Subject: washing station for roll cages

Hello,

We wash roll cages, with shopping trolleys stacked in them, by hand lance. The staff get soaked and the far sides get missed. We need a cart turntable with a high-pressure washing robot, run from its own control stand. We would take 20 stations a year for our depots.

The cage is 1100 x 800 x 1700 mm. It has four swivel castors, 150 mm in diameter and 34 mm wide, with pivots 950 x 670 mm apart. It weighs up to 150 kg when washed. A full one of 500 kg may be rolled on and left standing, but need not turn. One person must get the 150 kg cage on with a push under 220 N, and it must then stay put. It should turn at about 5 rpm, adjustable up to 8. All sides and the top are to be washed in one cycle, with detergent and then a rinse.

The station stands outdoors on paving that falls up to 2 in 100. We won't dig a pit or pour a foundation, but drilled anchors are fine. Turntable and spray unit must fit a 3 x 3 m bay centred on the turntable, loading gear lifted off, under a 2.5 m canopy. The controls stand at least 2.5 m from the turntable's middle. Keep the whole station under 240 kg dry, and to IP44.

The supply is 200 V three-phase, 20 A, with 2.5 kW for everything, including our 2.2 kW pump, which the station must switch. The pump gives 12 L/min at 80 bar, has its own unloader, and ends in an M22 x 1.5 hose. Nozzles must have the 1/4 inch pipe thread we stock. Detergent comes in 20 L cans. An emergency stop must halt motion and water, and the table must not start while it is locked for loading.

We assume you have the usual machine builder's shop, with outside suppliers for casting, moulding, forging, printing, sheet work, machining, welding and coating.

Regards,
Depot engineering

**Design reasoning**

**What the brief fixes**

- The cage's corners sweep a circle of √(1100² + 800²) = 1360 mm.
- A 500 kg cage puts 500 × 9.81 / 4 = 1226 N on each castor.
- 12 L/min at 80 bar leaves at about 126 m/s, so all the jets together push back with 0.2 kg/s × 126 = 25 N.
- At 20 a year no piece can carry the cost of a mould or die. The made pieces have to come from stock material, general machines and welding.

**1. Turn the cage past a few nozzles**

A fixed frame with three nozzles on each of four sides would split 12 L/min into 1 L/min each. Turning the cage needs far fewer nozzles: three here, at 4 L/min each. All three stand on one post, 1000 mm from the table's axis. The deck is 1380 mm across, so it covers the cage's circle.

**2. A low deck on rollers**

Deck height sets the push. The top is at 190 mm, and two 1800 mm ramps rise at 5.9°. A 150 kg cage then needs 152 N for the slope and about 29 N for rolling (2 %), 181 N in all.

The deck could be 6 mm plate, but that disc alone weighs 72 kg. A 2 mm stainless sheet weighs 24 kg, and gets its stiffness from eight 40 x 20 tube spokes and from flat ribs under both wheel lanes. Eight 75 mm polyurethane rollers on a 1100 mm circle carry the weight through a flat track. Two sealed 6208 bearings on a fixed 40 mm spindle centre the deck.

A hand under the deck could reach the rollers' nips. So each fork has two guards of folded 1.5 mm sheet, which wrap the roller's ends up to 4 mm below the track. Between them, over the axle, the roller's tread leaves under 2 mm, too little for a finger.

Each ramp is a folded channel of 4 mm 5052 aluminium with 50 mm kerbs. Two castors of 1226 N, 950 mm apart, bend it with 587 N m. Over a section modulus of about 5300 mm³ that is 111 MPa. Flat 4 mm sheet would see over 1500 MPa.

**3. Table drive outside the rim**

Between frame and track there are 82 mm, and the motor is 112 mm in diameter. Putting it under the deck would raise the deck and lengthen the ramps. So it lies on a stand outside the rim, and a 12.7 mm stainless chain runs under the deck in a closed case.

| Torque at the table, 150 kg, 8 rpm | N m |
|---|---|
| Rollers: 210 kg × 9.81 × 0.03 × 0.55 m | 34 |
| Jets: 25 N × 0.68 m | 17 |
| Reaching 0.84 rad/s in 1 s with 37 kg m² | 31 |
| Sum | 82 |

A 200 W motor with a 60:1 worm and 15:75 sprockets is rated at 100 N m. It gives 5 rpm at 50 Hz and 8 rpm at 80 Hz. A torque limiter set to 30 N m slips at 150 N m on the table. The chain then pulls 150 / 0.152 = 990 N, which the hub's bearings take.

**4. Holding table and cage**

At home an index plunger enters the deck's skirt, and its sensor reports to the controller, which must block a start until the pin is drawn back. The table finds home with one inductive switch and a steel flag, so no encoder is needed. Four loose chocks hook into slots in the deck, stop the castors from rolling, and keep them from swivelling.

**5. Sloping paving**

A fall of 2 in 100 over the 1536 mm between the two screw jacks is 31 mm. The jacks travel 35 mm down and 16 mm up. Each is wound by a 140 mm bar, welded in at mid-length. At any angle the bar ends at least 1536 / 2 − 70 = 698 mm from the table's axis, outside the cage's 680. A sliding bar of 320 mm would reach in to 608 mm, and would have to be parked outward before each start. Six levelling feet share the load with them, two of these feet near the ramps' upper ends, where a loaded cage would otherwise tip the frame.

**6. A swinging lance above, fixed nozzles beside**

A carriage on a tall guide would cover the height, but its guide would run in spray. A lance that swings ±45° needs one sealed vertical shaft. Its top orifice stays at least 184 mm above the cage.

- The carrier is a 21.3 x 2.8 tube. At worst 25 N × 1.09 m = 27 N m gives 41 MPa at its foot. Water runs beside it in a 10 x 1.5 pipe.
- The jet passes only 28.5 mm beside the swing's axis, so it asks for at most 25 × 0.0285 = 0.7 N m. The swing also needs about 7 N m to reverse 3 kg at 0.66 m in 0.2 s. A 10 N m worm gearmotor with a 20:60 toothed belt gives 30 N m at 30°/s.
- The lance shaft runs in two 6005 bearings about 150 mm apart. The motor shaft has its own two bearings, so the belt's pull stays off the gearbox.
- Two switches reverse the swing at 45°. Rubber-sleeved pins stand 5° beyond.
- Each nozzle turns ±30° on a banjo bolt and is clamped by it.

**7. Water and detergent**

A brass manifold holds all valves. With the rinse valve open, water reaches all three nozzles. With it shut, water passes only a venturi with a 0.5 mm jet, which draws detergent and feeds the top nozzle. That jet passes about 1.4 L/min, and the pump's unloader takes the rest.

One start runs both: the controller first keeps the rinse valve shut and the detergent valve open, then changes them over. A selector between detergent and rinse would need two starts, so it chooses between this cycle and rinse alone.

**8. Materials and making**

- Table, deck, foot and lance: stainless 304, always wet and often scuffed. Tube is sawn, sheet laser-cut and folded, rings rolled, hub and spindle turned. Tubes that are welded shut get a vent hole of about 5 mm.
- Post, head housing and pedestal: painted steel. The pedestal's dome is spun.
- Bearing plate, lid and bearing block: milled 6061, with bored seats.
- Bought: gearmotors, chain, belt, bearings, seals, rollers, feet, valves, fittings, nozzles and all electrical gear.

**9. Cables and hoses**

The deck carries no services, so it needs no slip ring. The table has one motor cable and two sensor cables. One 12-core cable plugs in under the head. Inside the head, a hose feeds the lance through a rotary union. The pump hose couples below it.

**Order of assembly**

1. Weld the base; fit feet, jacks, rollers and spindle.
2. Build the hub with bearings, seal and sprocket; lower it on and lock it.
3. Mount the gearmotor, wrap and tension the chain, close the case.
4. Weld the deck and fix it with four M12 screws; hook in the ramps.
5. Bolt post to foot.
6. Build the lance shaft, with the belt hung on its pulley, as a cartridge on the bench and drop it into the head. Slide the motor in from the side, drop the belt over its pulley, then add the middle nozzle, valves, hoses and covers.
7. Clamp the head on the post; add the lance and the other two nozzles.
8. Anchor the post's foot and the pedestal, fit the box and connect.

For service, two screws free a hatch outside the rim, for oiling the chain and feeling its slack.

**Check against the brief**

| Target | Verdict |
|---|---|
| 20 a year | Met: no moulds or dies |
| Turn 150 kg, 5 to 8 rpm | Met: 82 N m needed, 100 rated |
| Stand 500 kg | To be tested. As the first castors cross the edge, the front roller may see 2452 × 603 / 550 = 2.7 kN. The rollers are specified without a load rating; one that covers this must be set before release |
| Push under 220 N | Met on level paving: 181 N at 150 kg. Missed with the ramps on the low side of a 2 in 100 fall, where the rise grows by 49 mm and the push to about 222 N; they belong on the high side. A 500 kg cage needs about 600 N, so several people |
| Cage stays put | To be tested with the chocks |
| All sides and top washed | Upper sides missed, the rest to be tested. As set, the middle fan reaches only about 920 mm above the floor at the middle of a long side; above that the top nozzle works alone. The upper sides need more nozzles, on the lance's upright; their number, aim and share of the water have to be worked out |
| Detergent, then rinse | Missed on the sides, the sequence to be tested: one start runs detergent and then rinse, but detergent comes only from the top nozzle, at 10 to 13 bar. The lance's added nozzles must bring detergent to the sides. A second nozzle like the top one already cuts that pressure to about a quarter, so their reach is to be tested |
| Fall of 2 in 100 | Met for the table: 31 mm of 35. Post and pedestal have no levelling and lean by 1.1° |
| 3 x 3 m bay | Met: but for cables and hoses, turntable and spray unit lie within 1.29 m of the axis, ramps off; the detergent can stands outside |
| Under 2.5 m | Met: 2224 mm |
| Controls 2.5 m away | Met: 2.9 m to the door |
| Under 240 kg | Estimated at 177 to 202 kg; to be weighed |
| IP44 | To be tested; the head's draining terminal space sets it |
| 200 V, 2.5 kW | Missed on paper, to be measured: the ratings, 2.2 pump + 0.2 table + 0.1 for 24 V, already fill the 2.5 kW, and motor losses come on top. Question to the buyer: may the station draw more, as 20 A carry √3 × 200 × 20 = 6.9 kVA? |
| M22 x 1.5 hose, 1/4 inch nozzles | Met |
| No pit or foundation; pump switched; 20 L can | Met: all stands on the paving, with four M10 anchors each for the pedestal and the post's foot; the box has a pump contactor; a suction tube reaches into the can |
| Emergency stop | Motion to be tested, water missed: the safety relay drops both contactors, lance driver and valves. The path through the venturi has no shut-off valve, so the top nozzle runs on until the pump hose falls below the 6 bar at which the inlet valve opens. A normally closed valve at the manifold's inlet must cut it off; its room under the head, its lead and how to relieve the hose have to be worked out |
| No start while locked | Not shown yet: the plunger's sensor is wired to the controller, but the program that must block the table is still to be written |

Weak spots:

- The pedestal must be anchored. Loose, it tips at about 50 N on the stop button.
- The post must be anchored too. Loose, with some 30 kg and a 0.27 m lever, it tips at a push of about 65 N at 1.2 m. Four lugs on its foot take M10 anchors, sized for a person who leans there with 500 N. That makes 600 N m, and two anchors at least 0.55 m from the tipping edge share it, at about 550 N each. Whether the paving holds that is to be tested.
- The box has no outside isolator; the plug disconnects it.

**Next steps**

1. Work out and draw what the model that follows still lacks: the stop valve, with a relief for the pump hose, and the upper nozzles. It can't be released without them.
2. Get the buyer's answer on power, also before release.
3. Program the wash cycle and the lock's block on starting, and try both out, also before release.
4. Set the rollers' load rating, also before release.

design.py (build123d, millimetres) builds the pieces and their assembly, and ends with product, the parts list, where each made piece names the folder of its shop programs. Its other words: bodies: what moves as one, the first standing still; joins: how the copies of a body hold; joints: a tree, each at 0 in the pose drawn; after: joints that move first; holds_by: the pair that keeps a setting, or hand, or load; loose: taken away before the rest moves; stops: copies that meet at the end of a range; couples: gears, screws, belts and cables; cables: drawn only; order: each copy with the way it comes from, and how far; show: about six seconds of the product at work; in_place: wound, tied or threaded where it sits; carries: the load of its use; yearly: how many are made in a year; spec: the ratings, loads, sizes and flows of such a product; turn: leaves its place by turning; drives: what moves each axis; tools: tool points with their payload. Part 1 of 5:

FILE: design.py
"""Cart turntable and high-pressure washing robot: turntable, spray post and control pedestal."""

from collections import namedtuple
from itertools import pairwise
from math import asin, atan2, cos, degrees, pi, radians, sin, sqrt, tan

from build123d import *


X, Y, Z = Vector(1, 0, 0), Vector(0, 1, 0), Vector(0, 0, 1)
Tube = namedtuple("Tube", "w h wall r")
Thread = namedtuple("Thread", "d pitch core")
Drilling = namedtuple("Drilling", "at way d depth thread length finish", defaults=(None, 0, None))

M4, M5, M6, M8 = Thread(4, 0.7, 3.3), Thread(5, 0.8, 4.2), Thread(6, 1, 5), Thread(8, 1.25, 6.8)
M10, M12, M16 = Thread(10, 1.5, 8.5), Thread(12, 1.75, 10.2), Thread(16, 2, 14)
M8F, M10F, M12F = Thread(8, 1, 7), Thread(10, 1, 9), Thread(12, 1, 11)
M12P, M14P, M16P = Thread(12, 1.5, 10.5), Thread(14, 1.5, 12.5), Thread(16, 1.5, 14.5)
M20P, M22P, M40P = Thread(20, 1.5, 18.5), Thread(22, 1.5, 20.5), Thread(40, 1.5, 38.5)
G14 = Thread(13.16, 1.337, 11.8)  # 1/4 inch pipe thread, ISO 228


def polar(r, angle, z=0):
    return Vector(r * cos(radians(angle)), r * sin(radians(angle)), z)


def corners(x, y):
    return [(-x, -y), (x, -y), (x, y), (-x, y)]


def tapped(at, way, thread, length, depth=None):
    """A tapped hole; its core runs four pitches past the thread unless a depth is given."""
    return Drilling(Vector(at), way, thread.core, depth or length + 4 * thread.pitch, thread, length)


# ---------------------------------------------------------------- layout
BASE_ANGLE, DECK_ANGLE = 37, 70.5
POST_X = 1000
PEDESTAL_AT, CAN_AT, CAN_ANGLE = (430, 2960), (265, 2330), 8
SWING, AIM = 45, 30  # travel to each side
SHEET_BREAK, PLATE_BREAK = 0.3, 0.5  # chamfers on the open cut edges of pieces that are too large to tumble

# ---------------------------------------------------------------- table base
RAIL, SMALL_TUBE = Tube(30, 50, 2, 3), Tube(30, 30, 2, 3)
RAIL_Z = 55
FRAME_TOP = RAIL_Z + RAIL.h / 2
FRAME_X, FRAME_Y = 600, 420
FRAME_END = FRAME_X + RAIL.w / 2
SPINDLE_RAIL_X = 85
LONG_RAIL_L, CROSS_RAIL_L, OUTRIGGER_L = 2 * FRAME_END, 2 * FRAME_Y - RAIL.w, 335
VENT_D = 5  # lets weld gas and water out of closed tubes
LUG, LUG_T, LUG_Z, FOOT_INSET = 90, 6, 60, 30
RING_R = 593
JACK_X, JACK_SPAN, JACK_UPRIGHT_L, JACK_FOOT_H = 768, 70, 170, 14
BRIDGE = Tube(30, 20, 0, 0)
BRIDGE_L, BRIDGE_TOP = JACK_SPAN + SMALL_TUBE.w, FRAME_TOP + JACK_UPRIGHT_L + BRIDGE.h
JACK_BUSH_D, JACK_BUSH_PRESS, JACK_BUSH_FLANGE = 22, 0.05, (28, 4)  # the bronze nut in the bridge
JACK_HEAD_D, JACK_HEAD_L, JACK_HEAD_Z, JACK_SOCKET = 28, 40, 305, 11
JACK_TOP = JACK_HEAD_Z + JACK_SOCKET
JACK_DOWN, JACK_UP = JACK_HEAD_Z - BRIDGE_TOP, RAIL_Z - RAIL.h / 2 - JACK_FOOT_H  # a fall of 2 in 100 between the jacks takes 31
TOMMY_D, TOMMY_L, TOMMY_Z = 14, 140, 330  # short enough to stay outside the cage's circle at any angle

# Rollers, spindle and hub
ROLLERS, ROLLER_R, ROLLER_D, ROLLER_W, ROLLER_Z = 8, 550, 75, 40, 124.5
FORK_T, FORK_R, FORK_GAP, FORK_W, FORK_CROWN, ROLLER_TAKE_UP = 3, 4, 48, 66, 15, 4
FORK_GUSSET_L, RING_GUSSET_L, FORK_GUSSET_T = 70, 175, 6
GUARD_T, GUARD_R, GUARD_LIP, GUARD_WRAP, GUARD_GAP = 1.5, 1.5, 12, 31, 4  # the gap is left under the track
GUARD_Y, GUARD_Z = ROLLER_D / 2 + 4.5, FRAME_TOP + FORK_T + 5  # water drains below the guards
SPINDLE_PLATE_W, SPINDLE_PLATE_T, SPINDLE_Z = 160, 12, 58
SPINDLE_PILOT_D, SPINDLE_PILOT_L, SPINDLE_FLANGE_D, SPINDLE_FLANGE_T, SPINDLE_PCD = 30, 6, 100, 12, 76
HUB_BEARING = (40, 80, 18)  # 6208
HUB_SEAT = HUB_BEARING[1] - 0.02  # N7
HUB_SEAL = (50, 68, 8)
HUB_Z, HUB_BEARING_Z, HUB_SPACER_L = 85, 95, 12
HUB_NUT_Z = HUB_BEARING_Z + 2 * HUB_BEARING[2] + HUB_SPACER_L
SPINDLE_TOP, SPINDLE_RELIEF, SPINDLE_RELIEF_Z = 155, (37.6, 3), HUB_NUT_Z - 1
HUB_D, HUB_FLANGE_D, HUB_FLANGE_Z, HUB_PILOT_D, HUB_NOSE_D = 100, 148, 143, 96, 90
HUB_GROOVE = (83.5, 2.65)  # DIN 472, 80
DECK_PCD, SPROCKET_PCD = 120, 124

# Chain drive, ISO 606 08B-1
CHAIN_PITCH, CHAIN_ROLLER_D, CHAIN_LINKS, CHAIN_ANGLE = 12.7, 8.5, 180, 19
DECK_TEETH, PINION_TEETH, SPROCKET_T = 75, 15, 6
CHAIN_CENTRES = 848.6  # the chain's links then run taut
CHAIN_Z = HUB_FLANGE_Z - SPROCKET_T / 2
DRIVE_AT = polar(CHAIN_CENTRES, CHAIN_ANGLE)
CHAIN_TAKE_UP = (-3, 25)  # along the chain: 2.4 % of its length, and more than a pair of links
TAKE_UP_L, TAKE_UP_MIDDLE = CHAIN_TAKE_UP[1] - CHAIN_TAKE_UP[0], polar(sum(CHAIN_TAKE_UP) / 2, CHAIN_ANGLE)
STAND_L, STAND_W, STAND_T, STAND_R, STAND_TOP, STAND_SHIFT = 152, 222, 4, 5, 185, Vector(6, 12)
DRIVE_ARM_L, DRIVE_ARM_SPAN = 275, 200
GEARBOX_BOLTS, GEARBOX_FOOT, GEARBOX_H = [(x, y + STAND_SHIFT.Y) for x, y in corners(43, 78)], 10, 86
SNOUT_D, SNOUT_L, OUTPUT_D, PINION_BORE, PINION_HUB, END_WASHER = 64, 25, 22, 18, (40, 20), (6.6, 22, 2)
HOOD_L, HOOD_H, HOOD_T, HOOD_R, HOOD_TOP = 470, 100, 1.2, 2, 350
HOOD_LEG = (130, 145, 275)  # width, lower and upper edge
HOOD_SCREW_X, HOOD_SCREW_Z = 40, 158
CASE_T, CASE_R, CASE_Z, CASE_SPACER_L, CASE_ENDS = 1.2, 2, FRAME_TOP + SMALL_TUBE.h, 45, (-163, 912)
CASE_FLOOR = [(CASE_ENDS[0], -187, 6), (CASE_ENDS[1], -35), (CASE_ENDS[1], 35), (CASE_ENDS[0], 187, 6)]  # the two sharp corners are cut back for the punch
LID_SCREWS, HATCH_SCREWS = [(-140, -160), (-140, 160), (400, 0), (760, 0)], [(730, -27), (730, 27)]
CASE_SPACERS, CASE_POSTS = LID_SCREWS + HATCH_SCREWS, [(s * SPINDLE_RAIL_X, s * 110) for s in (-1, 1)]
CASE_LID_Z, HATCH_X, HATCH_SLOT, HATCH_PLAY, TONGUE_END = CASE_Z + CASE_T + CASE_SPACER_L, 718, 26, 0.5, 832
GUIDE, GUIDE_L, GUIDE_X, GUIDE_SCREW_Y = Tube(30, 20, 0, 0), 192, 450, 50


# ---------------------------------------------------------------- deck
DECK_Z, DECK_D, DECK_T = 190, 1380, 2
RIM_D, RIM_WALL, RIM_R = 25, 1.5, 677
RIM_GATE = 76  # degrees left open at the deck's +X end, where the cage rolls in
SKIRT = Tube(3, 25, 0, 0)  # a smooth band that closes the deck's edge over the spokes' ends
SKIRT_IN, SKIRT_Z = DECK_D / 2 - SKIRT.w, DECK_Z - DECK_T - SKIRT.h / 2
EDGE_R = DECK_D / 2 + 3  # fixed pieces stand here, too close to the skirt for a finger, or 25 clear of it
SPOKE, SPOKES, SPOKE_IN = Tube(40, 20, 2, 3), 8, 85
SPOKE_L = round(sqrt(SKIRT_IN**2 - (SPOKE.w / 2) ** 2) - SPOKE_IN, 1)  # its corners touch the skirt
TRACK_W, TRACK_T, DECK_CENTRE_D = 50, 6, 260
RIB, RIB_L, RIB_R = Tube(6, SPOKE.h, 0, 0), 100, 570  # between the spokes
SPOKE_Z = DECK_Z - DECK_T - SPOKE.h / 2
TRACK_Z = SPOKE_Z - SPOKE.h / 2 - TRACK_T
HUB_TOP = DECK_Z - DECK_T  # the hub's nose props the middle of the sheet
DRAIN_D, DRAIN_RINGS = 16, [(250, 8, 0), (430, 4, 0), (650, 16, 11.25)]  # radius, count, first angle

# Deck lock and home switch
LOCK_ANGLE, LOCK_Z, LOCK_STROKE, LOCK_NOSE_L, LOCK_HOLE_D, LOCK_PLATE_T = 145, 175, 20, 22, 14, 6
HOME_ANGLE, HOME_R, HOME_GAP, HOME_SWITCH_L, HOME_BRACKET_W = 112.5, 490, 2.5, 60, 32
FLAG_ANGLE, FLAG_W = 12, 60  # the table creeps from the flag's first edge, and stops at its second
LOAD_ANGLE = 90  # the ramps lie on the table's +Y side, between the jacks
HOME_TURN = BASE_ANGLE + LOAD_ANGLE - DECK_ANGLE  # the rim's gate then faces them

# Chocks; a chock's origin is where its wheel stands
CHOCK_T, CHOCK_R, CHOCK_W, CHOCK_L, CHOCK_FOLD, CHOCK_SLOPE = 3, 4, 104, 90, 130, 40
CHOCK_SILL, CHOCK_EAR_L, CHOCK_EAR_W, CHOCK_NOTCH = 69, 50, 76, (44, 60)  # along its wall; the notch flares from the sill to the ears' tips
CHOCK_ARM, CHOCK_ARM_W = 100, 32  # the pins stand on two arms, so that their slots lie clear of the wheel's path
CHOCK_PINS, CHOCK_PIN_X = {12: CHOCK_ARM, 8: -CHOCK_ARM}, 160  # diameter: place across; unequal, so that the chock fits one way only
CHOCK_NECK, CHOCK_HEAD_L = (1.5, DECK_T + 0.5), 3.5  # depth and length of the neck that hooks under the deck when the wheel pushes
CHOCK_PIN_L = CHOCK_T + CHOCK_NECK[1] + CHOCK_HEAD_L
CHOCK_ROWS, CHOCK_FLOAT = range(245, 346, 20), 30  # slots for other wheelbases and for castors that have swung round

# The work: a roll cage full of trolleys
CAGE_L, CAGE_W, CAGE_H, CAGE_TUBE, CAGE_CORNER, CAGE_BASE = 1100, 800, 1700, 25, 85, (195, 235)
CAGE_RAILS = (610, 995, 1370)
CASTOR_D, CASTOR_W, CASTOR_X, CASTOR_Y, CASTOR_TRAIL = 150, 34, 475, 335, 30
TROLLEY_H, TROLLEY_Y, TROLLEY_LEG, BASKET_D, BASKET_RIMS = 1000, 130, 28, 190, (190, 380, 570, 750)
CASTORS = [(x - CASTOR_TRAIL, y) for x, y in corners(CASTOR_X, CASTOR_Y)]
CHOCKS = [Pos(x, y) * Rot(0, 0, 180 * (x > 0)) for x, y in CASTORS]

# Ribs under both wheel lanes, mitred to the two spokes that they meet and to the skirt
LANE_MITRE, LANE_END_MITRE = 180 / SPOKES, degrees(asin(CASTOR_Y / SKIRT_IN))
LANE_INNER, LANE_OUTER = (CASTOR_Y * tan(radians(LANE_MITRE)) + s * SPOKE.w / 2 / cos(radians(LANE_MITRE)) for s in (-1, 1))
LANE_END = sqrt(SKIRT_IN**2 - CASTOR_Y**2) - 0.1

# Loading ramps behind the table, one to each lane; a cage of 150 kg takes a push of 180 N
RAMP_L, RAMP_W, RAMP_KERB, RAMP_T, RAMP_R, RAMP_LAP = 1800, 140, 50, 4, 5, 20
RAMP_KERB_ENDS, RAMP_TOE = (15, 15), (1, 15)  # the kerbs stop short of both ends; height and angle of the toe's bevel
RAMP_PEGS, RAMP_HOLE_D = [(9, -45), (9, 45)], 12  # the nuts of two flush screws drop into holes in the ledge
LEDGE, LEDGE_Y, RAMP_SEAT_T = Tube(40, 6, 0, 0), 685, 6  # the ramp bears on the ledge's outer edge
LEDGE_TOP, RAMP_SEAT_Y = DECK_Z - RAMP_SEAT_T, LEDGE_Y - RAMP_LAP - 1
RAMP_SLOPE = degrees(asin(LEDGE_TOP / (RAMP_L - RAMP_LAP)))
RAMP_ARM_L, RAMP_ARM_Y, RAMP_FOOT_Y = 255, FRAME_Y + RAIL.w / 2, 630  # a foot under each lane's end keeps the table from tipping
RAMP_ARM_Z, RAMP_POST_L = FRAME_TOP - SMALL_TUBE.h / 2, LEDGE_TOP - LEDGE.h - FRAME_TOP

# ---------------------------------------------------------------- post and foot
FOOT_TUBE, POST_TUBE, SOCKET_TUBE = Tube(40, 40, 4, 5), Tube(50, 50, 3, 5), Tube(60, 60, 4, 5)
FOOT_BAR_L, FOOT_BAR_X, FOOT_Y, FOOT_TAIL_L = 590, -55, 290, 250
FOOT_CROSS_L = 2 * FOOT_Y - FOOT_TUBE.w
ANCHOR_LUG, ANCHOR_LUG_T, ANCHOR_INSET = 50, 8, 30  # for four M10 ground anchors
FLANGE_W, FLANGE_T, FLANGE_BOLTS = 130, 6, 50
GUSSET = (36, 90)
POST_Z = FOOT_TUBE.h + 2 * FLANGE_T
HEAD_Z, FLOOR_T = 1038, 8  # heights in the head count from the top of its floor
POST_L, SOCKET_L = HEAD_Z - FLOOR_T - POST_Z, 92
SOCKET_PLAY = (SOCKET_TUBE.w - POST_TUBE.w) / 2 - SOCKET_TUBE.wall
CLAMP_PAD, CLAMP_Z, CLAMP_SCREWS, CLAMP_SCREW_L = (45, 66, 8), -51, corners(12.5, 23), 16
LOW_NOZZLE_Z, PAD = 612, (30, 56, 6)

# ---------------------------------------------------------------- head
HEAD_X, HEAD_FRONT, HEAD_REAR, WALL_T, WALL_R, WALL_H = 55, -53, 62, 3, 3, 234
INNER_X, INNER_FRONT, INNER_REAR = HEAD_X - WALL_T, HEAD_FRONT + WALL_T, HEAD_REAR - WALL_T
HEAD_Y, HEAD_DEPTH = (HEAD_FRONT + HEAD_REAR) / 2, HEAD_REAR - HEAD_FRONT
FRONT_WINDOW, SIDE_WINDOW = (-38, 40, 158), (-29, 58, 10, 112)
COVER_T, COVER_R, GASKET_T, GASKET_W, GASKET_SQUEEZE, SEAM = 1.5, 1.5, 6, 9, 2, 0.2
GASKET_GAP, GASKET_MARGIN = GASKET_T - GASKET_SQUEEZE, 2  # the foam stands out so far round a cover's edge
COVER_X, COVER_W, COVER_Y, COVER_BOTTOM, COVER_EAVE, COVER_TOP, COVER_SLOPE = 4, 100, -98, -12, 180, 215, 35
COVER_SPACER_Z, COVER_SCREW_X = 170, 30
SIDE_BOTTOM, SIDE_STEP, SIDE_TOP, SIDE_LOW_X, SIDE_HIGH_X = -98, 67, 145, 95, 90
SIDE_SPACER_Z = (-70, 133)
SOCKET_AT, LEAD_HOLE = (77, -10), (-30, 122, 14)
SHELF_T, SHELF_GAP, SHELF_DRAINS, FLOOR_DRAINS = 3, 1, [(70, -40), (70, 48)], [(-42, 48), (42, 48)]
SHELF_TOP = SIDE_BOTTOM + SHELF_T
STRIP_Z, STRIP_SCREW_Y, STRIP_PAD_T = -35, 36, 10
STRIP_FOOT_X = HEAD_X + STRIP_PAD_T
MID_NOZZLE = (25, 128)

# Lance drive: lid, pillars and bearing plate make one cartridge with the shaft, which is built on the bench
LANCE_BEARING, LANCE_SEAL = (25, 47, 12), (30, 42, 7)  # 6005
LANCE_SEAT = LANCE_BEARING[1] - 0.02  # N7
PLATE_Z, PLATE_T, PLATE_PLAY, LEAD_IN = 62, 16, 1.5, 1
LID_T, LID_SPIGOT = 4, 16
LID_Z, LID_TOP = WALL_H - LID_SPIGOT, WALL_H + LID_T
WALL_SCREWS = [(Vector(-INNER_X, y, 0), X) for y in (-20, 20)] + [(Vector(x, INNER_REAR, 0), -Y) for x in (-14, 14)]
WALL_SCREW_Z = (PLATE_Z + PLATE_T / 2, LID_Z + LID_SPIGOT / 2)
BELT_PITCH, BELT_W, BELT_T, BELT_Z, LANCE_TEETH, MOTOR_TEETH = 5, 20, 1.7, 84, 60, 20
MOTOR_AT, MOTOR_PLATE_T, MOTOR_PLATE_W, MOTOR_PLATE_X, MOTOR_BOLTS = Vector(65, 33, 0), 10, 42, (-44, 48, 84), (13, 15)
MOTOR_Z = PLATE_Z - MOTOR_PLATE_T
PINION_BEARING, TAIL_BEARING = (12, 28, 8), (12, 24, 6)  # 6001 under the pulley and 6901 in the motor plate: they take the belt's pull off the gearbox
BLOCK, BLOCK_WAY, BLOCK_SEAT, BLOCK_COUNTERBORE = (38, 42, 17), 24, PINION_BEARING[1] - 0.02, (8, 4.5)
BLOCK_TOP, BLOCK_NOTCH = PLATE_Z + BLOCK[2], (52, 16, 62, 28)  # the bearing plate's notch: x, from y, to y, width; the block moves into it to slacken the belt
BELT_WAY = (-18, BELT_Z + 2 * BELT_W + 3)  # from this y the side window rises to this height, so that the belt lifts over the motor pulley's flange
MOTOR_KEY, MOTOR_KEY_DEPTH = (4, 4, 20), 2.5  # DIN 6885 B
MOTOR_CASE_H, MOTOR_STUB_L = 39, 2  # the output shaft runs right through the gearbox and stands out at its back
TENSION_SCREWS, TENSION_WASHER, BELT_TAKE_UP = (-28, 28), (5.3, 15, 1.2), 4
PULLEY_Z, PULLEY_L, ARM_T, ARM_W, ARM_R, ARM_ANGLE = 82, 34, 8, 12, 46, 45
ARM_Z = PULLEY_Z + PULLEY_L
KEY, KEY_Z, KEY_DEPTH = (8, 7, 40), 84, 4  # DIN 6885 B
SPACER_D, SPACER_BORE, SHIM_T = 30, 25.2, 1  # the shim is picked to take up the end play
SHORT_SPACER_L, LONG_SPACER_L = PULLEY_Z - SHIM_T - PLATE_Z - PLATE_T, LID_Z - ARM_Z - ARM_T
SWITCH_R, SWITCH_GAP, BUFFER_R, BUFFER_D, STOP_PIN = 30, 1, 40, 16, (10, 24)
BRACKET_T, BRACKET_SCREWS = 10, (-10, 30)
BRACKET_Z = SIDE_SPACER_Z[1] - BRACKET_T / 2
PILLARS = [Vector(-42, 49), Vector(-42, -40), Vector(42, -40)]  # each in two lengths, with the switch bracket clamped between them
LOWER_PILLAR_L, UPPER_PILLAR_L = BRACKET_Z - PLATE_Z - PLATE_T, LID_Z - BRACKET_Z - BRACKET_T
SWITCH_TURN = SWING + degrees(asin(ARM_W / 2 / SWITCH_R))  # the arm's edge reaches the switch at the end of the swing
BUFFER_TURN = SWING + 5 + degrees(asin((ARM_W + BUFFER_D) / 2 / BUFFER_R))
SWITCHES = [polar(SWITCH_R, ARM_ANGLE + s * SWITCH_TURN) for s in (-1, 1)]
BUFFERS = [polar(BUFFER_R, ARM_ANGLE + s * BUFFER_TURN) for s in (-1, 1)]
SHAFT_FLANGE_D, SHAFT_FLANGE_T, SHAFT_FLANGE_Z, SHAFT_PCD, SHAFT_BORE = 64, 7, 239, 48, 8
SHAFT_TOP = SHAFT_FLANGE_Z + SHAFT_FLANGE_T
SHAFT_GROOVE, FACE_SEAL = (23.9, 1.3), (10, 2, 1.55)  # DIN 471, 25; O-ring bore, cord and recess depth
UNION_THREAD, UNION_BORE_L, UNION_L, UNION_TAB_T = 12, 120, 40, 1
UNION_STAY, UNION_STAY_L = Vector(0, -30.5, 0), 15

# Valve manifold
MANIFOLD = ((-43, -97, 0), (50, -61, 54))
GALLERY_Y, GALLERY_Z, BYPASS_Y, BYPASS_Z = -77, 36, -88, 20
RINSE_X, INLET_X, DETERGENT_X, LANCE_PORT_X = -27, 0, 12, 38
NOSE_D, RINSE_L, INJECTOR_L, CHECK_L = 8, 28, 45, 25  # of the three cartridges; each seals in a reamed passage
JET_D, THROAT_D = 0.5, 0.9  # 1.4 L/min at 80 bar; the top nozzle alone then holds back 13 bar, and the throat draws up to 25
MANIFOLD_SCREWS, SUCTION_HOLE = [(-37, -91), (24, -68)], (42, -57)
PORT_L, NIPPLE_L, ELBOW_L, TEE_L, HOSE_NUT_L = 8, 16, 10, 24, 16
HOSE_D, HOSE_R, HOSE_DROP, HOSE_BEHIND = 8, 24.5, (-10, -56.5), 26  # where the lance's hose comes down; how far the others run back from their nuts

# ---------------------------------------------------------------- lance and nozzles
LANCE_D, LANCE_WALL = 21.3, 2.8
LANCE_BEND_R, LANCE_BEND_Z, LANCE_SLOPE, LANCE_ARM = 45, 1725, 36, 832
PIPE_D, PIPE_WALL, PIPE_BEND_R, PIPE_OFFSET = 10, 1.5, 30, 32
LANCE_FOOT_D, LANCE_FOOT_T, LANCE_SKIRT, LANCE_SPIGOT = 80, 10, 4, 4
LANCE_Z = HEAD_Z + SHAFT_TOP + LANCE_FOOT_T
LANCE_RISER = LANCE_BEND_Z - LANCE_Z
STAY_Z, STAY_T, TIP_LUG_AT, TIP_LUG_T = 1610, 6, 764, 6
PIPE_CUT = PIPE_OFFSET * tan(radians(90 - LANCE_SLOPE) / 2)  # what each leg loses by running inside the bend
PIPE_RISER, PIPE_ARM = LANCE_RISER - PIPE_CUT, TIP_LUG_AT + TIP_LUG_T - 1 - PIPE_CUT
SWIVEL, SWIVEL_Y, SWIVEL_TOP, SWIVEL_SCREW = 45, (-12, 19), 20, 14
PORT_SEAL = (12, 2, 1.55)  # O-ring bore, cord and recess depth
EYE_D, EYE_W, EYE_BORE, SEAL_T, BANJO_L = 24, 16, 12.2, 1.5, 31
STEM_D, STEM_BORE, STEM_SPIGOT, STEM_END_D, STEM_END_L, STEM_REACH, NOZZLE_L = 12, 6, (9.9, 3.5), 18, 26, 76, 14
EYE_Y = SWIVEL_Y[1] + SEAL_T + EYE_W / 2
SIDE_AIM, TOP_AIM = 42, LANCE_SLOPE + 70  # below the swivel block's own axis
AIM_PIN_D, AIM_PIN_L, AIM_PIN_R, AIM_PIN_DEPTH = 6, 24, 17, 9
AIM_PIN_TURN = AIM + degrees(asin((STEM_D + AIM_PIN_D) / 2 / AIM_PIN_R))

# ---------------------------------------------------------------- control pedestal
PEDESTAL_D, PEDESTAL_T = 380, 15
ANCHOR_D, ANCHOR_PCD = 12, 260  # for four M10 ground anchors, under the dome, which slides up the column
DOME_T, DOME_R, DOME_PATH = 1.5, 12, [(38.5, 0), (75, 0), (176, 22), (182, 40)]
DOME_TOP = PEDESTAL_T + DOME_PATH[-1][1] + DOME_T
COLUMN_D, COLUMN_WALL = 76.1, 2.9
COLLAR, COLLAR_BAND = (108, 86, 66), 20  # wide end, narrow end, length
BOX_W, BOX_H, BOX_T, BOX_R, BOX_Z, BOX_BACK, BOX_FRONT = 350, 430, 1.5, 1.5, 1330, 100, -80
BOX_SEAT, BOX_BOLTS = (170, 120, 6), (66, 45)
COLUMN_L = BOX_Z - BOX_H / 2 - BOX_SEAT[2] - PEDESTAL_T
BOX_WINDOW, DOOR_GASKET, DOOR_LAP, DOOR_DEPTH = (296, 376), (8, 10), 3, 20  # the gasket's inset and width
DOOR_Y = BOX_FRONT - BOX_T - GASKET_GAP - BOX_T
HINGE_OUT, HINGE_Y, HINGE_Z, HINGE_T, HINGE_R, HINGE_PIN_D, DOOR_OPEN = 9, -64, (-140, 140), 4, 6, 5, 180
LATCH_Y, LATCH_SCREWS, LATCH_PIVOT, LATCH_REACH, LATCH_OPEN = -40, (-21, -11), 8, 40, 90
CONTROL_D, STOP_AT, START_AT, SELECTORS = 22.3, (-82, 95), (0, 95), [(x, 14) for x in (-82, 0, 82)]
TITLE_PLATE, NAME_PLATE, PLATE_SHEET, PLATE_PLACES = (290, 40), (180, 32), 2, (178, -172)
LEGEND_PLATE, LEGEND_RISE = (60, 16), 30
GLANDS = [(-136, -12), (-100, -12), (100, -12), (118, 20), (136, -12), (-118, 20)]

# Inside the box
PANEL, STANDOFF_L, PANEL_SCREWS, EARTH_AT = (286, 368, 2), 10, (128, 172), (-60, -175)
PANEL_Y = BOX_BACK - BOX_T - STANDOFF_L
LUG_STACK = (0.6, 0.8)  # toothed washer and ring lug on each earth stud
EARTH_FLANGE = (12, 1)  # the bare face of an earthing stud, on which they bear
DIN_L, DIN_H, DIN_ROWS, DIN_SCREW_X = 276, 7.5, (120, -15, -140), 120  # EN 60715, 35 x 7.5
DIN_Y, DIN_SCREWS = PANEL_Y - PANEL[2] - DIN_H, [(s * DIN_SCREW_X, z) for z in DIN_ROWS for s in (-1, 1)]
Gear = namedtuple("Gear", "row x w h d")
GEAR = {
    "Leakage breaker": Gear(0, -100, 72, 90, 72), "Pump breaker": Gear(0, -35, 54, 90, 72), "Pump contactor": Gear(0, 18, 45, 80, 88),
    "Main contactor": Gear(0, 66, 45, 80, 88), "Power supply": Gear(0, 113, 40, 90, 100), "Inverter": Gear(1, -98, 68, 104, 108),
    "Controller": Gear(1, -8, 90, 90, 76), "Lance driver": Gear(1, 68, 45, 90, 72), "Safety relay": Gear(1, 114, 36, 100, 100),
    "Mains terminals": Gear(2, -106, 60, 44, 50), "Fuse terminals": Gear(2, -60, 24, 44, 50), "Terminal row": Gear(2, 46, 180, 44, 50),
}

# ---------------------------------------------------------------- drilled, tapped and reamed holes
CROSS_RAIL_HOLES = [Drilling(Vector(0, 0, -RAIL.h / 2), Z, VENT_D, 6)]
OUTRIGGER_HOLES = [Drilling(Vector(JACK_X - FRAME_END - OUTRIGGER_L / 2, 0, RAIL.h / 2), -Z, 17, RAIL.h + 7)]
UPRIGHT_HOLES = [Drilling(Vector(12 - JACK_UPRIGHT_L / 2, SMALL_TUBE.w / 2, 0), -Y, VENT_D, 6)]
RING_HOLES = [Drilling(polar(RING_R, 20, -SMALL_TUBE.h / 2), Z, VENT_D, 6)]
SPOKE_HOLES = [Drilling(Vector(SPOKE_L / 2 - 12, 0, -SPOKE.h / 2), Z, VENT_D, 6)]
RAMP_ARM_HOLES = [Drilling(Vector(RAMP_FOOT_Y - RAMP_ARM_Y - RAMP_ARM_L / 2, 0, SMALL_TUBE.h / 2), -Z, 17, SMALL_TUBE.h + 7)]
RAMP_POST_HOLES = [Drilling(Vector(12 - RAMP_POST_L / 2, SMALL_TUBE.w / 2, 0), -Y, VENT_D, 6)]
LEDGE_HOLES = [Drilling(Vector(y, LEDGE.w / 2 - RAMP_LAP + x - 0.5, LEDGE.h / 2), -Z, RAMP_HOLE_D, LEDGE.h + 4) for x, y in RAMP_PEGS]
RAMP_HOLES = [Drilling(Vector(x, y, RAMP_T), -Z, 5.5, RAMP_T + 3, finish=("countersink", 11.3)) for x, y in RAMP_PEGS]
SKIRT_HOLES = [Drilling(polar(DECK_D / 2, LOCK_ANGLE - LOAD_ANGLE, LOCK_Z - SKIRT_Z), -polar(1, LOCK_ANGLE - LOAD_ANGLE), LOCK_HOLE_D, SKIRT.w + 6)]
BRIDGE_HOLES = [Drilling(Vector(0, 0, BRIDGE.h / 2), -Z, JACK_BUSH_D - 0.5, BRIDGE.h + 10, length=BRIDGE.h + 1, finish=("ream", JACK_BUSH_D))]
JACK_SOCKET_HOLE = Drilling(Vector(0, 0, 0), Z, M16.d + 0.2, JACK_SOCKET + 4.5)
JACK_HEAD_HOLES = [Drilling(Vector(JACK_HEAD_D / 2, 0, TOMMY_Z - JACK_HEAD_Z), -X, TOMMY_D + 0.2, JACK_HEAD_D + 5)]
SPINDLE_BOLTS = [polar(SPINDLE_PCD / 2, 45 + 90 * k) for k in range(4)]
SPINDLE_PLATE_HOLES = [tapped(p + Z * SPINDLE_PLATE_T, -Z, M10, SPINDLE_PLATE_T) for p in SPINDLE_BOLTS]
SPINDLE_HOLES = [Drilling(p, Z, 11, SPINDLE_FLANGE_T + 5) for p in SPINDLE_BOLTS]
DECK_BOLTS = [polar(DECK_PCD / 2, 90 * k) for k in range(4)]
SPROCKET_BOLTS = [polar(SPROCKET_PCD / 2, 45 + 90 * k) for k in range(4)]
HUB_HOLES = [tapped(p + Z * (TRACK_Z - HUB_Z), -Z, thread, TRACK_Z - HUB_FLANGE_Z) for bolts, thread in ((DECK_BOLTS, M12), (SPROCKET_BOLTS, M8)) for p in bolts]
STAND_HOLES = [tapped((x, y, HOOD_SCREW_Z - STAND_TOP), -Y * (y / abs(y)), M4, STAND_T, 8) for x, y in corners(HOOD_SCREW_X, STAND_W / 2)]
GUIDE_HOLES = [tapped((s * GUIDE_SCREW_Y, 0, -GUIDE.h / 2), Z, M5, 13) for s in (-1, 1)]
LOCK_HOLES = [tapped((0, LOCK_Z - FRAME_TOP, LOCK_PLATE_T), -Z, M20P, LOCK_PLATE_T, 14)]
FOOT_CROSS_HOLES = [Drilling(Vector(0, 0, -FOOT_TUBE.h / 2), Z, VENT_D, 8)]
SOCKET_HOLES = [Drilling(Vector(x, -SOCKET_TUBE.h / 2, CLAMP_Z + z + FLOOR_T + SOCKET_L), Y, 9, 9) for x, z in CLAMP_SCREWS]
CLAMP_HOLES = [tapped((x, z, CLAMP_PAD[2]), -Z, M8, CLAMP_PAD[2]) for x, z in CLAMP_SCREWS]
PAD_HOLES = [tapped((0, s * SWIVEL_SCREW, PAD[2]), -Z, M5, PAD[2]) for s in (-1, 1)]
FLOOR_HOLES = [tapped((COVER_X + s * COVER_SCREW_X, COVER_Y, FLOOR_T / 2), Y, M4, 8) for s in (-1, 1)] + [
    Drilling(Vector(x, y, FLOOR_T), -Z, 5.5, FLOOR_T + 3) for x, y in MANIFOLD_SCREWS]
STRIP_PAD_HOLES = [tapped((0, SIDE_SPACER_Z[0] - STRIP_Z, STRIP_PAD_T), -Z, M5, STRIP_PAD_T)] + [tapped((s * STRIP_SCREW_Y, 0, STRIP_PAD_T), -Z, M4, STRIP_PAD_T) for s in (-1, 1)]
PLATE_HOLES = [tapped(at + Z * PLATE_T / 2, way, M5, 10) for at, way in WALL_SCREWS] + [tapped(UNION_STAY, Z, M5, 10)] + [
    Drilling(p, Z, 6.4, PLATE_T + 3, finish=("countersink", 13.6)) for p in PILLARS]
LID_HOLES = [tapped(at + Z * LID_SPIGOT / 2, way, M5, 10) for at, way in WALL_SCREWS] + [tapped(p, Z, M6, 12) for p in PILLARS]
MOTOR_SCREWS = [Vector(p) for p in corners(*MOTOR_BOLTS)]
MOTOR_PLATE_HOLES = [
    *[tapped((x, INNER_REAR, MOTOR_PLATE_T / 2), -Y, M5, 10) for x in TENSION_SCREWS], *[Drilling(MOTOR_AT + p + Z * MOTOR_PLATE_T, -Z, 4.2, MOTOR_PLATE_T + 3) for p in MOTOR_SCREWS],
    Drilling(MOTOR_AT + Z * MOTOR_PLATE_T, -Z, TAIL_BEARING[1] - 0.5, MOTOR_PLATE_T + 10, length=MOTOR_PLATE_T + 1, finish=("ream", TAIL_BEARING[1] - 0.01))]
BLOCK_HOLES = [Drilling(p + Z * BLOCK[2], -Z, 4.2, BLOCK[2] + 3, length=BLOCK_COUNTERBORE[1], finish=("counterbore", BLOCK_COUNTERBORE[0])) for p in MOTOR_SCREWS]
BRACKET_HOLES = [
    *[tapped(p + Z * BRACKET_T, -Z, M8F, BRACKET_T, BRACKET_T + 6) for p in SWITCHES],
    *[Drilling(p + Z * BRACKET_T, -Z, STOP_PIN[0] - 0.2, BRACKET_T + 6, length=BRACKET_T + 1, finish=("ream", STOP_PIN[0] - 0.03)) for p in BUFFERS],
    *[tapped((x, INNER_REAR, BRACKET_T / 2), -Y, M5, 9) for x in BRACKET_SCREWS], *[Drilling(p + Z * BRACKET_T, -Z, 6.2, BRACKET_T + 3) for p in PILLARS]]
LANCE_BOLTS = [polar(SHAFT_PCD / 2, 45 + 90 * k) for k in range(4)]
SHAFT_HOLES = [tapped(p.rotate(Axis.Z, -ARM_ANGLE) + Z * (SHAFT_TOP - PLATE_Z), -Z, M5, SHAFT_FLANGE_T) for p in LANCE_BOLTS]
LANCE_PORT = Drilling(Vector(0, 0, 0), Z, SHAFT_BORE, 9.5)
LANCE_FOOT_HOLES = [Drilling(p + Z * LANCE_FOOT_T, -Z, 5.5, LANCE_FOOT_T + 3) for p in LANCE_BOLTS] + [
    Drilling(Vector(-PIPE_OFFSET, 0, LANCE_FOOT_T), -Z, 4, 6),
    tapped((-LANCE_FOOT_D / 2, 0, LANCE_FOOT_T / 2), X, M5, 6.5, LANCE_FOOT_D / 2)]
TIP_LUG_HOLES = [tapped((0, -PIPE_OFFSET + s * SWIVEL_SCREW, TIP_LUG_T), -Z, M5, TIP_LUG_T) for s in (-1, 1)]
STEM_SOCKET = tapped((0, 0, STEM_REACH), -Z, G14, 11, 20)
EYE_HOLES = [Drilling(Vector(EYE_D / 2, 0, 0), -X, STEM_SPIGOT[0] + 0.1, EYE_D / 2)]
SWIVEL_FACE_HOLES = [tapped((0, SWIVEL_Y[1], 0), -Y, M12P, 14.5, 22)] + [
    Drilling(Vector(AIM_PIN_R * cos(radians(a)), SWIVEL_Y[1], -AIM_PIN_R * sin(radians(a))), -Y, AIM_PIN_D - 0.2, AIM_PIN_DEPTH + 3, length=AIM_PIN_DEPTH, finish=("ream", AIM_PIN_D - 0.02))
    for a in (aim + s * AIM_PIN_TURN for aim in (SIDE_AIM, TOP_AIM) for s in (-1, 1))]
SWIVEL_PORT_HOLES = [
    tapped((-SWIVEL / 2, 0, 0), X, M10F, PORT_L + 2, 14), tapped((0, SWIVEL_Y[0], 0), Y, M10F, PORT_L + 1, 14),
    Drilling(Vector(-SWIVEL / 2, 0, 0), X, 5, SWIVEL / 2, length=PORT_SEAL[2], finish=("counterbore", PORT_SEAL[0] + 2 * PORT_SEAL[1])),
    *[Drilling(Vector(-SWIVEL / 2, 0, s * SWIVEL_SCREW), X, 5.5, SWIVEL + 3) for s in (-1, 1)]]
MANIFOLD_RIGHT, MANIFOLD_REAR, MANIFOLD_TOP = MANIFOLD[1]
MANIFOLD_HOLES = [
    # From above: rinse valve, detergent port, and the outlet to the lance
    tapped((RINSE_X, GALLERY_Y, MANIFOLD_TOP), -Z, M16P, 10, 22), *[tapped((x, GALLERY_Y, MANIFOLD_TOP), -Z, M10F, PORT_L, 12.5) for x in (DETERGENT_X, LANCE_PORT_X)],
    Drilling(Vector(RINSE_X, GALLERY_Y, MANIFOLD_TOP), -Z, NOSE_D - 0.2, MANIFOLD_TOP - PORT_L, length=RINSE_L + 2, finish=("ream", NOSE_D)),
    Drilling(Vector(DETERGENT_X, GALLERY_Y, MANIFOLD_TOP), -Z, 3, MANIFOLD_TOP - GALLERY_Z), Drilling(Vector(LANCE_PORT_X, GALLERY_Y, MANIFOLD_TOP), -Z, 5, MANIFOLD_TOP - BYPASS_Z + 2),
    # From below: inlet, the outlet to the side nozzles, and the screws
    tapped((INLET_X, GALLERY_Y, 0), Z, M14P, 10, 16.5), Drilling(Vector(INLET_X, GALLERY_Y, 0), Z, 6, GALLERY_Z + 2), tapped((RINSE_X, GALLERY_Y, 0), Z, M10F, PORT_L, 12.5),
    *[tapped((x, y, 0), Z, M5, 10) for x, y in MANIFOLD_SCREWS],
    # From the right: the gallery with the injector, and the bypass with its check valve
    *[hole for y, z, nose in ((GALLERY_Y, GALLERY_Z, INJECTOR_L), (BYPASS_Y, BYPASS_Z, CHECK_L)) for hole in (
        tapped((MANIFOLD_RIGHT, y, z), -X, M12F, PORT_L, 13), Drilling(Vector(MANIFOLD_RIGHT, y, z), -X, NOSE_D - 0.2, MANIFOLD_RIGHT - RINSE_X + 4, length=nose + 1, finish=("ream", NOSE_D)))],
    # From behind: pressure switch, and the two plugged cross holes of the bypass
    *[tapped((x, MANIFOLD_REAR, z), -Y, M10F, PORT_L, 12.5) for x, z in ((RINSE_X, GALLERY_Z), (RINSE_X, BYPASS_Z), (LANCE_PORT_X, BYPASS_Z))],
    *[Drilling(Vector(x, MANIFOLD_REAR, BYPASS_Z), -Y, 5, MANIFOLD_REAR - BYPASS_Y + 1) for x in (RINSE_X, LANCE_PORT_X)]]
BOX_LUG_HOLES = [Drilling(Vector(0, 0, HINGE_T), -Z, HINGE_PIN_D, HINGE_T + 3)]


# ================================================================ features, for use inside a BuildPart
def rod(at, way, d, length, mode=Mode.ADD):
    with BuildSketch(Plane(at, z_dir=way)) as section:
        Circle(d / 2)
    extrude(section.sketch, length, mode=mode)


def bore(at, way, d, length):
    rod(at, way, d, length, Mode.SUBTRACT)


def bars(spans):
    """Round bars, each given by its two ends and its diameter."""
    add([Solid.make_cylinder(d / 2, (Vector(b) - Vector(a)).length, Plane(a, z_dir=Vector(b) - Vector(a))) for a, b, d in spans])


def hexagon(at, way, flats, length, mode=Mode.ADD):
    with BuildSketch(Plane(at, z_dir=way)) as section:
        RegularPolygon(flats / 2, 6, major_radius=False)
    extrude(section.sketch, length, mode=mode)


def block(low, high, r=0, mode=Mode.ADD):
    """A box between two corners, its upright edges rounded by r."""
    low, high = Vector(low), Vector(high)
    with BuildSketch(Plane((low + high) / 2 - Z * (high.Z - low.Z) / 2)) as section:
        RectangleRounded(high.X - low.X, high.Y - low.Y, r) if r else Rectangle(high.X - low.X, high.Y - low.Y)
    extrude(section.sketch, high.Z - low.Z, mode=mode)


def chamfered(points):
    """The corners (r, z) of a profile; a third number chamfers that corner."""
    out = []
    for before, point, after in zip([points[-1], *points], points, [*points[1:], points[0]]):
        here = Vector(point[:2])
        out += [here + (Vector(p[:2]) - here).normalized() * point[2] for p in (before, after)] if len(point) > 2 else [here]
    return [(p.X, p.Y) for p in out]


def turn(points, plane=Plane.XZ, mode=Mode.ADD):
    """Revolves a half profile about the plane's y direction."""
    with BuildSketch(plane) as profile:
        Polygon(*chamfered(points), align=None)
    revolve(profile.sketch, Axis(plane.origin, plane.y_dir), mode=mode)


def drill(holes):
    """Holes as a 118 degree drill leaves them, its tip at their depth; threads stand at their major diameter."""
    for hole in holes:
        r, kind = hole.d / 2, hole.finish[0] if hole.finish else None
        wide = hole.thread.d / 2 if hole.thread else hole.finish[1] / 2 if kind else r
        mouth = [(wide, -1), (wide, 0), (r, wide - r)] if kind == "countersink" else [(wide, -1), (wide, hole.length), (r, hole.length)] if wide > r else [(r, -1)]
        side = Plane(hole.at, z_dir=hole.way).x_dir
        turn([(0, -1), *mouth, (r, hole.depth - 0.6 * r), (0, hole.depth)], Plane(hole.at, side, side.cross(hole.way)), Mode.SUBTRACT)


def fold(plane, a, b, t, r, outline, angle=90):
    """Folds a wall up from the edge a-b of a sheet that lies on the plane, to the left of that edge.
    The outline is the wall's height, or its further corners (along the edge, up the wall), from b round to a."""
    a, b = plane.from_local_coords(a), plane.from_local_coords(b)
    length, along, up = (b - a).length, (b - a).normalized(), plane.z_dir
    out = along.cross(up)
    with BuildSketch(Plane(a, along, out)) as edge:
        Rectangle(length, t, align=(Align.MIN, Align.MIN))
    revolve(edge.sketch, Axis(a + up * (r + t), -along), angle)
    normal = out * sin(radians(angle)) - up * cos(radians(angle))
    with BuildSketch(Plane(a + up * (r + t) + normal * r, along, normal)) as wall:
        Polygon((0, 0), (length, 0), *(outline if isinstance(outline, list) else [(length, outline), (0, outline)]), align=None)
    extrude(wall.sketch, t, dir=normal)


def tray(plane, w, h, t, r, depths):
    """A folded tray, w x h outside, with walls at -y, +x, +y and -x (0 for none) whose corner seams are welded."""
    inset = [(r + t) * bool(d) for d in depths]
    base = [(-w / 2 + inset[3], -h / 2 + inset[0]), (w / 2 - inset[1], -h / 2 + inset[0]), (w / 2 - inset[1], h / 2 - inset[2]), (-w / 2 + inset[3], h / 2 - inset[2])]
    with BuildSketch(plane) as bottom:
        Polygon(*base, align=None)
    extrude(bottom.sketch, t, dir=plane.z_dir)
    for k, depth in enumerate(depths):
        if depth:
            a, b = base[k], base[(k + 1) % 4]
            length, high = (Vector(b) - Vector(a)).length, depth - r - t
            before, after = ((r - SEAM) * bool(depths[j % 4]) for j in (k - 1, k + 1))
            fold(plane, a, b, t, r, [(length + after, 0)] * bool(after) + [(length + after, high), (-before, high)] + [(-before, 0)] * bool(before))


def break_rims(faces, t, width=SHEET_BREAK):
    """Chamfers both long edges of these cut faces of a sheet; corner seams stay square for their weld."""
    chamfer([edge for face in faces for edge in face.edges() if edge.length > 1.1 * t], width)


def tube_section(tube, plane):
    with BuildSketch(plane) as section:
        RectangleRounded(tube.w, tube.h, tube.r) if tube.r else Rectangle(tube.w, tube.h)
        if tube.wall:
            RectangleRounded(tube.w - 2 * tube.wall, tube.h - 2 * tube.wall, tube.r - tube.wall, mode=Mode.SUBTRACT)
    return section.sketch


def pipe_section(d, wall, plane):
    with BuildSketch(plane) as section:
        Circle(d / 2)
        Circle(d / 2 - wall, mode=Mode.SUBTRACT)
    return section.sketch


def sawn(tube, length, holes=()):
    """A length of tube or bar that lies along X, centred."""
    with BuildPart() as part:
        extrude(tube_section(tube, Plane.YZ), length / 2, both=True)
        drill(holes)
    return part.part


def mitred(bar, start, end, start_mitre, end_mitre):
    """A flat bar on edge along X; each cut moves along it by tan(mitre) for a step along Y."""
    with BuildPart() as part:
        with BuildSketch():
            Polygon(*[(x + s * bar.w / 2 * tan(radians(mitre)), s * bar.w / 2) for x, mitre, s in ((start, start_mitre, -1), (end, end_mitre, -1), (end, end_mitre, 1), (start, start_mitre, 1))], align=None)
        extrude(amount=bar.h / 2, both=True)
    return part.part


def sleeve(d, inside, length, edge=0.3):
    with BuildPart() as part:
        turn([(inside / 2, 0, edge), (d / 2, 0, edge), (d / 2, length, edge), (inside / 2, length, edge)])
    return part.part


def pitch_radius(teeth):
    return CHAIN_PITCH / 2 / sin(pi / teeth)


def sprocket_outline(teeth):
    """Roller seats with flanks that open by 20 degrees; the first gap lies on +X."""
    seat = CHAIN_ROLLER_D / 2 + 0.15
    root = Vector(pitch_radius(teeth), 0)
    foot = root + polar(seat, 110)
    tip = foot + polar(3.8, 20)
    back_foot, back_tip = Vector(foot.X, -foot.Y), Vector(tip.X, -tip.Y)
    with BuildLine() as tooth:
        Line(back_tip, back_foot)
        ThreePointArc(back_foot, root - X * seat, foot)
        Polyline(foot, tip, back_tip.rotate(Axis.Z, 360 / teeth))
    with BuildSketch() as outline:
        make_face([edge.rotate(Axis.Z, 360 / teeth * k) for k in range(teeth) for edge in tooth.edges()])
    return outline.sketch


def loop_outline(r1, r2, centres, thickness, z):
    """The band of a belt or chain round two wheels on the X axis; r1 and r2 are its inner radii."""
    lean = 90 - degrees(asin((r1 - r2) / centres))
    with BuildSketch(Plane.XY.offset(z)) as band:
        for grow, mode in ((thickness, Mode.ADD), (0, Mode.SUBTRACT)):
            with BuildLine():
                large = CenterArc((0, 0), r1 + grow, lean, 360 - 2 * lean)
                small = CenterArc((centres, 0), r2 + grow, -lean, 2 * lean)
                Line(large @ 1, small @ 0)
                Line(small @ 1, large @ 0)
            make_face(mode=mode)
    return band.sketch


# ================================================================ made pieces: table base
def make_long_rail():
    return sawn(RAIL, LONG_RAIL_L)


def make_cross_rail():
    return sawn(RAIL, CROSS_RAIL_L, CROSS_RAIL_HOLES)


def make_outrigger():
    return sawn(RAIL, OUTRIGGER_L, OUTRIGGER_HOLES)


def make_drive_arm():
    return sawn(RAIL, DRIVE_ARM_L)


def make_jack_upright():
    return sawn(SMALL_TUBE, JACK_UPRIGHT_L, UPRIGHT_HOLES)


def make_jack_bridge():
    return sawn(BRIDGE, BRIDGE_L, BRIDGE_HOLES)


def make_jack_bush():
    """Pressed in from below, so that the table hangs on its flange."""
    r, (flange, low) = (JACK_BUSH_D + JACK_BUSH_PRESS) / 2, JACK_BUSH_FLANGE
    with BuildPart() as part:
        turn([(M16.d / 2, -low), (flange / 2, -low, 0.5), (flange / 2, 0), (r, 0), (r, BRIDGE.h, 0.5), (M16.d / 2, BRIDGE.h)])
    return part.part


def make_jack_head():
    with BuildPart() as part:
        turn([(0, 0), (JACK_HEAD_D / 2, 0, 1), (JACK_HEAD_D / 2, JACK_HEAD_L, 2), (0, JACK_HEAD_L)])
        drill([JACK_SOCKET_HOLE, *JACK_HEAD_HOLES])
    return part.part


def make_tommy_bar():
    with BuildPart() as part:
        rod((-TOMMY_L / 2, 0, 0), X, TOMMY_D, TOMMY_L)
        chamfer(part.edges().filter_by(GeomType.CIRCLE), 0.5)
    return part.part


def make_foot_lug():
    with BuildPart() as part:
        with BuildSketch():
            Polygon(*chamfered([(0, 0, 6), (LUG + 12, 0), (0, LUG + 12)]), align=None)
            Rectangle(LUG, LUG, align=(Align.MIN, Align.MIN), mode=Mode.INTERSECT)
            with Locations((FOOT_INSET, FOOT_INSET)):
                Circle(8.5, mode=Mode.SUBTRACT)
        extrude(amount=LUG_T)
    return part.part


def make_roller_ring():
    with BuildPart() as part:
        revolve(tube_section(SMALL_TUBE, Plane((RING_R, 0, 0), X, -Y)), Axis.Z)
        drill(RING_HOLES)
    return part.part


def make_roller_fork():
    """Its slots let each roller be set up to the track."""
    axle, half = ROLLER_Z - FRAME_TOP, FORK_GAP / 2 - FORK_R
    rise = axle - FORK_T - FORK_R
    cheek = [(FORK_W, rise - 12), (FORK_W / 2 + 12, rise + FORK_CROWN), (FORK_W / 2 - 12, rise + FORK_CROWN), (0, rise - 12)]
    with BuildPart() as part:
        with BuildSketch():
            Rectangle(2 * half, FORK_W)
            Circle(5, mode=Mode.SUBTRACT)  # drain
        extrude(amount=FORK_T)
        for s in (-1, 1):
            fold(Plane.XY, (s * half, -s * FORK_W / 2), (s * half, s * FORK_W / 2), FORK_T, FORK_R, cheek)
        with BuildSketch(Plane((0, 0, axle), Z, X)):
            SlotCenterToCenter(ROLLER_TAKE_UP, 12.3)
        extrude(amount=FORK_W / 2, both=True, mode=Mode.SUBTRACT)
    return part.part

def make_roller_guard():
    """Wraps one end of a roller up to the track, so that no finger reaches the nip; its lip closes it from below."""
    high = TRACK_Z - GUARD_GAP - GUARD_Z
    with BuildPart() as part:
        tray(Plane((0, high / 2, 0), X, Z), FORK_GAP, high, GUARD_T, GUARD_R, (GUARD_LIP, GUARD_WRAP, 0, GUARD_WRAP))
    return part.part


def roller_gusset(length):
    """Stands out from a rail, under a roller fork."""
    with BuildPart() as part:
        with BuildSketch():
            Polygon((0, 0), (0, -RAIL.h), (length, -12), (length, 0), align=None)
        extrude(amount=FORK_GUSSET_T)
    return part.part


def make_fork_gusset():
    return roller_gusset(FORK_GUSSET_L)


def make_ring_gusset():
    return roller_gusset(RING_GUSSET_L)


def make_spindle_plate():
    with BuildPart() as part:
        with BuildSketch():
            Rectangle(2 * SPINDLE_RAIL_X - RAIL.w, SPINDLE_PLATE_W)
            Circle(SPINDLE_PILOT_D / 2 + 0.2, mode=Mode.SUBTRACT)
        extrude(amount=SPINDLE_PLATE_T)
        drill(SPINDLE_PLATE_HOLES)
    return part.part


def make_spindle():
    pilot, flange, collar, seat, relief = SPINDLE_PILOT_D / 2, SPINDLE_FLANGE_D / 2, HUB_SEAL[0] / 2, HUB_BEARING[0] / 2, SPINDLE_RELIEF[0] / 2
    shoulder, nut, top = (z - SPINDLE_Z for z in (HUB_BEARING_Z, SPINDLE_RELIEF_Z, SPINDLE_TOP))
    with BuildPart() as part:
        turn([(0, -SPINDLE_PILOT_L), (pilot, -SPINDLE_PILOT_L, 1), (pilot, 0), (flange, 0, 0.5), (flange, SPINDLE_FLANGE_T, 1), (collar, SPINDLE_FLANGE_T), (collar, shoulder, 1), (seat, shoulder),
              (seat, nut), (relief, nut), (relief, nut + SPINDLE_RELIEF[1]), (seat, nut + SPINDLE_RELIEF[1]), (seat, top, 1), (0, top)])
        drill(SPINDLE_HOLES)
    return part.part


def make_hub():
    seal, seat, groove = HUB_SEAL[1] / 2, HUB_SEAT / 2, HUB_GROOVE[0] / 2
    shoulder, clip, under, face, top = (z - HUB_Z for z in (HUB_BEARING_Z, HUB_NUT_Z, HUB_FLANGE_Z, TRACK_Z, HUB_TOP))
    with BuildPart() as part:
        turn([(seal, 0, 1), (HUB_D / 2, 0, 1), (HUB_D / 2, under), (HUB_FLANGE_D / 2, under, 1), (HUB_FLANGE_D / 2, face, 1), (HUB_PILOT_D / 2, face),
              (HUB_PILOT_D / 2, face + TRACK_T), (HUB_NOSE_D / 2, face + 2 * TRACK_T), (HUB_NOSE_D / 2, top, 1), (seat, top, 1),
              (seat, clip + HUB_GROOVE[1]), (groove, clip + HUB_GROOVE[1]), (groove, clip), (seat, clip),
              (seat, shoulder), (seal, shoulder)])
        drill(HUB_HOLES)
    return part.part


def make_inner_spacer():
    return sleeve(48, HUB_BEARING[0] + 0.2, HUB_SPACER_L)


def make_outer_spacer():
    return sleeve(HUB_BEARING[1] - 0.2, 72, HUB_SPACER_L)


def make_deck_sprocket():
    with BuildPart() as part:
        with BuildSketch():
            add(sprocket_outline(DECK_TEETH))
            Circle(HUB_D / 2 + 0.15, mode=Mode.SUBTRACT)
            with Locations(*SPROCKET_BOLTS):
                Circle(4.5, mode=Mode.SUBTRACT)
            with PolarLocations(106, 8, 22.5):
                Circle(30, mode=Mode.SUBTRACT)  # lightens the wheel and lets water through
        extrude(amount=SPROCKET_T)
    return part.part


def make_drive_stand():
    with BuildPart() as part:
        tray(Plane((0, 0, 0), X, -Z), STAND_L, STAND_W, STAND_T, STAND_R, (STAND_TOP - FRAME_TOP, 0, STAND_TOP - FRAME_TOP, 0))
        with BuildSketch(Plane(TAKE_UP_MIDDLE - STAND_SHIFT)):
            SlotCenterToCenter(TAKE_UP_L, SNOUT_D + 6, rotation=CHAIN_ANGLE)  # the sprocket passes through it
            with Locations(*GEARBOX_BOLTS):
                SlotCenterToCenter(TAKE_UP_L, 9, rotation=CHAIN_ANGLE)
        extrude(amount=-STAND_T, mode=Mode.SUBTRACT)
        drill(STAND_HOLES)
    return part.part


def make_drive_hood(bevelled=True):
    """Its origin lies on its top, over the middle of the stand."""
    with BuildPart() as part:
        tray(Plane(((HOOD_L - STAND_L) / 2 - HOOD_T - HOOD_R, 0, 0), X, -Z), HOOD_L, STAND_W + 4 * HOOD_T, HOOD_T, HOOD_R, [HOOD_H] * 4)
        if bevelled:
            break_rims(part.faces().group_by(Axis.Z)[0], HOOD_T)
    return part.part


def make_hood_leg():
    """Laps inside the hood's side, and reaches down over the stand's leg; its origin lies between its screws."""
    width, low, high = HOOD_LEG
    with BuildPart() as part:
        with BuildSketch():
            with Locations((0, (low + high) / 2 - HOOD_SCREW_Z)):
                RectangleRounded(width, high - low, 6)
            with GridLocations(2 * HOOD_SCREW_X, 0, 2, 1):
                Circle(2.5, mode=Mode.SUBTRACT)
        extrude(amount=HOOD_T)
    return part.part


def make_case_post():
    return sawn(SMALL_TUBE, CASE_Z - FRAME_TOP)


def make_chain_case():
    """Keeps fingers off the chain; water leaves by its open corners."""
    floor = chamfered(CASE_FLOOR)
    with BuildPart() as part:
        with BuildSketch():
            Polygon(*floor, align=None)
            Circle(HUB_D / 2 + 3, mode=Mode.SUBTRACT)
            with Locations(*CASE_SPACERS, *[(GUIDE_X, s * GUIDE_SCREW_Y) for s in (-1, 1)], *[Vector(p).rotate(Axis.Z, -CHAIN_ANGLE) for p in CASE_POSTS]):
                Circle(2.75, mode=Mode.SUBTRACT)
        extrude(amount=CASE_T)
        for a, b in (*pairwise(floor[1:5]), (floor[5], floor[0])):
            fold(Plane.XY, a, b, CASE_T, CASE_R, CASE_SPACER_L - CASE_R)
    return part.part


def case_top(start, end):
    """What covers the chain case between two distances from the deck's axis."""
    with BuildSketch() as top:
        Polygon(*chamfered(CASE_FLOOR), align=None)
        offset(amount=CASE_R + CASE_T)
        with Locations((start, 0)):
            Rectangle(end - start, DECK_D, align=(Align.MIN, Align.CENTER), mode=Mode.INTERSECT)
    return top.sketch


def make_case_lid():
    """Lies under the deck; its tongue fills the hatch's slot."""
    with BuildPart() as part:
        with BuildSketch():
            add(case_top(2 * CASE_ENDS[0], HATCH_X - HATCH_PLAY))
            with Locations((TONGUE_END, 0)):
                Rectangle(TONGUE_END - HATCH_X + HATCH_PLAY, HATCH_SLOT - 2 * HATCH_PLAY, align=(Align.MAX, Align.CENTER))
            Circle(HUB_FLANGE_D / 2 + 3, mode=Mode.SUBTRACT)
            with Locations(*LID_SCREWS):
                Circle(2.75, mode=Mode.SUBTRACT)
        extrude(amount=CASE_T)
    return part.part


def make_case_hatch():
    """Outside the rim: with its two screws out it slides off past the motor's shaft, and the chain can be oiled, felt and set."""
    with BuildPart() as part:
        with BuildSketch():
            add(case_top(HATCH_X, 2 * CASE_ENDS[1]))
            SlotCenterPoint((HATCH_X, 0), (CHAIN_CENTRES + CHAIN_TAKE_UP[1], 0), HATCH_SLOT, mode=Mode.SUBTRACT)
            with Locations(*HATCH_SCREWS):
                Circle(2.75, mode=Mode.SUBTRACT)
        extrude(amount=CASE_T)
    return part.part
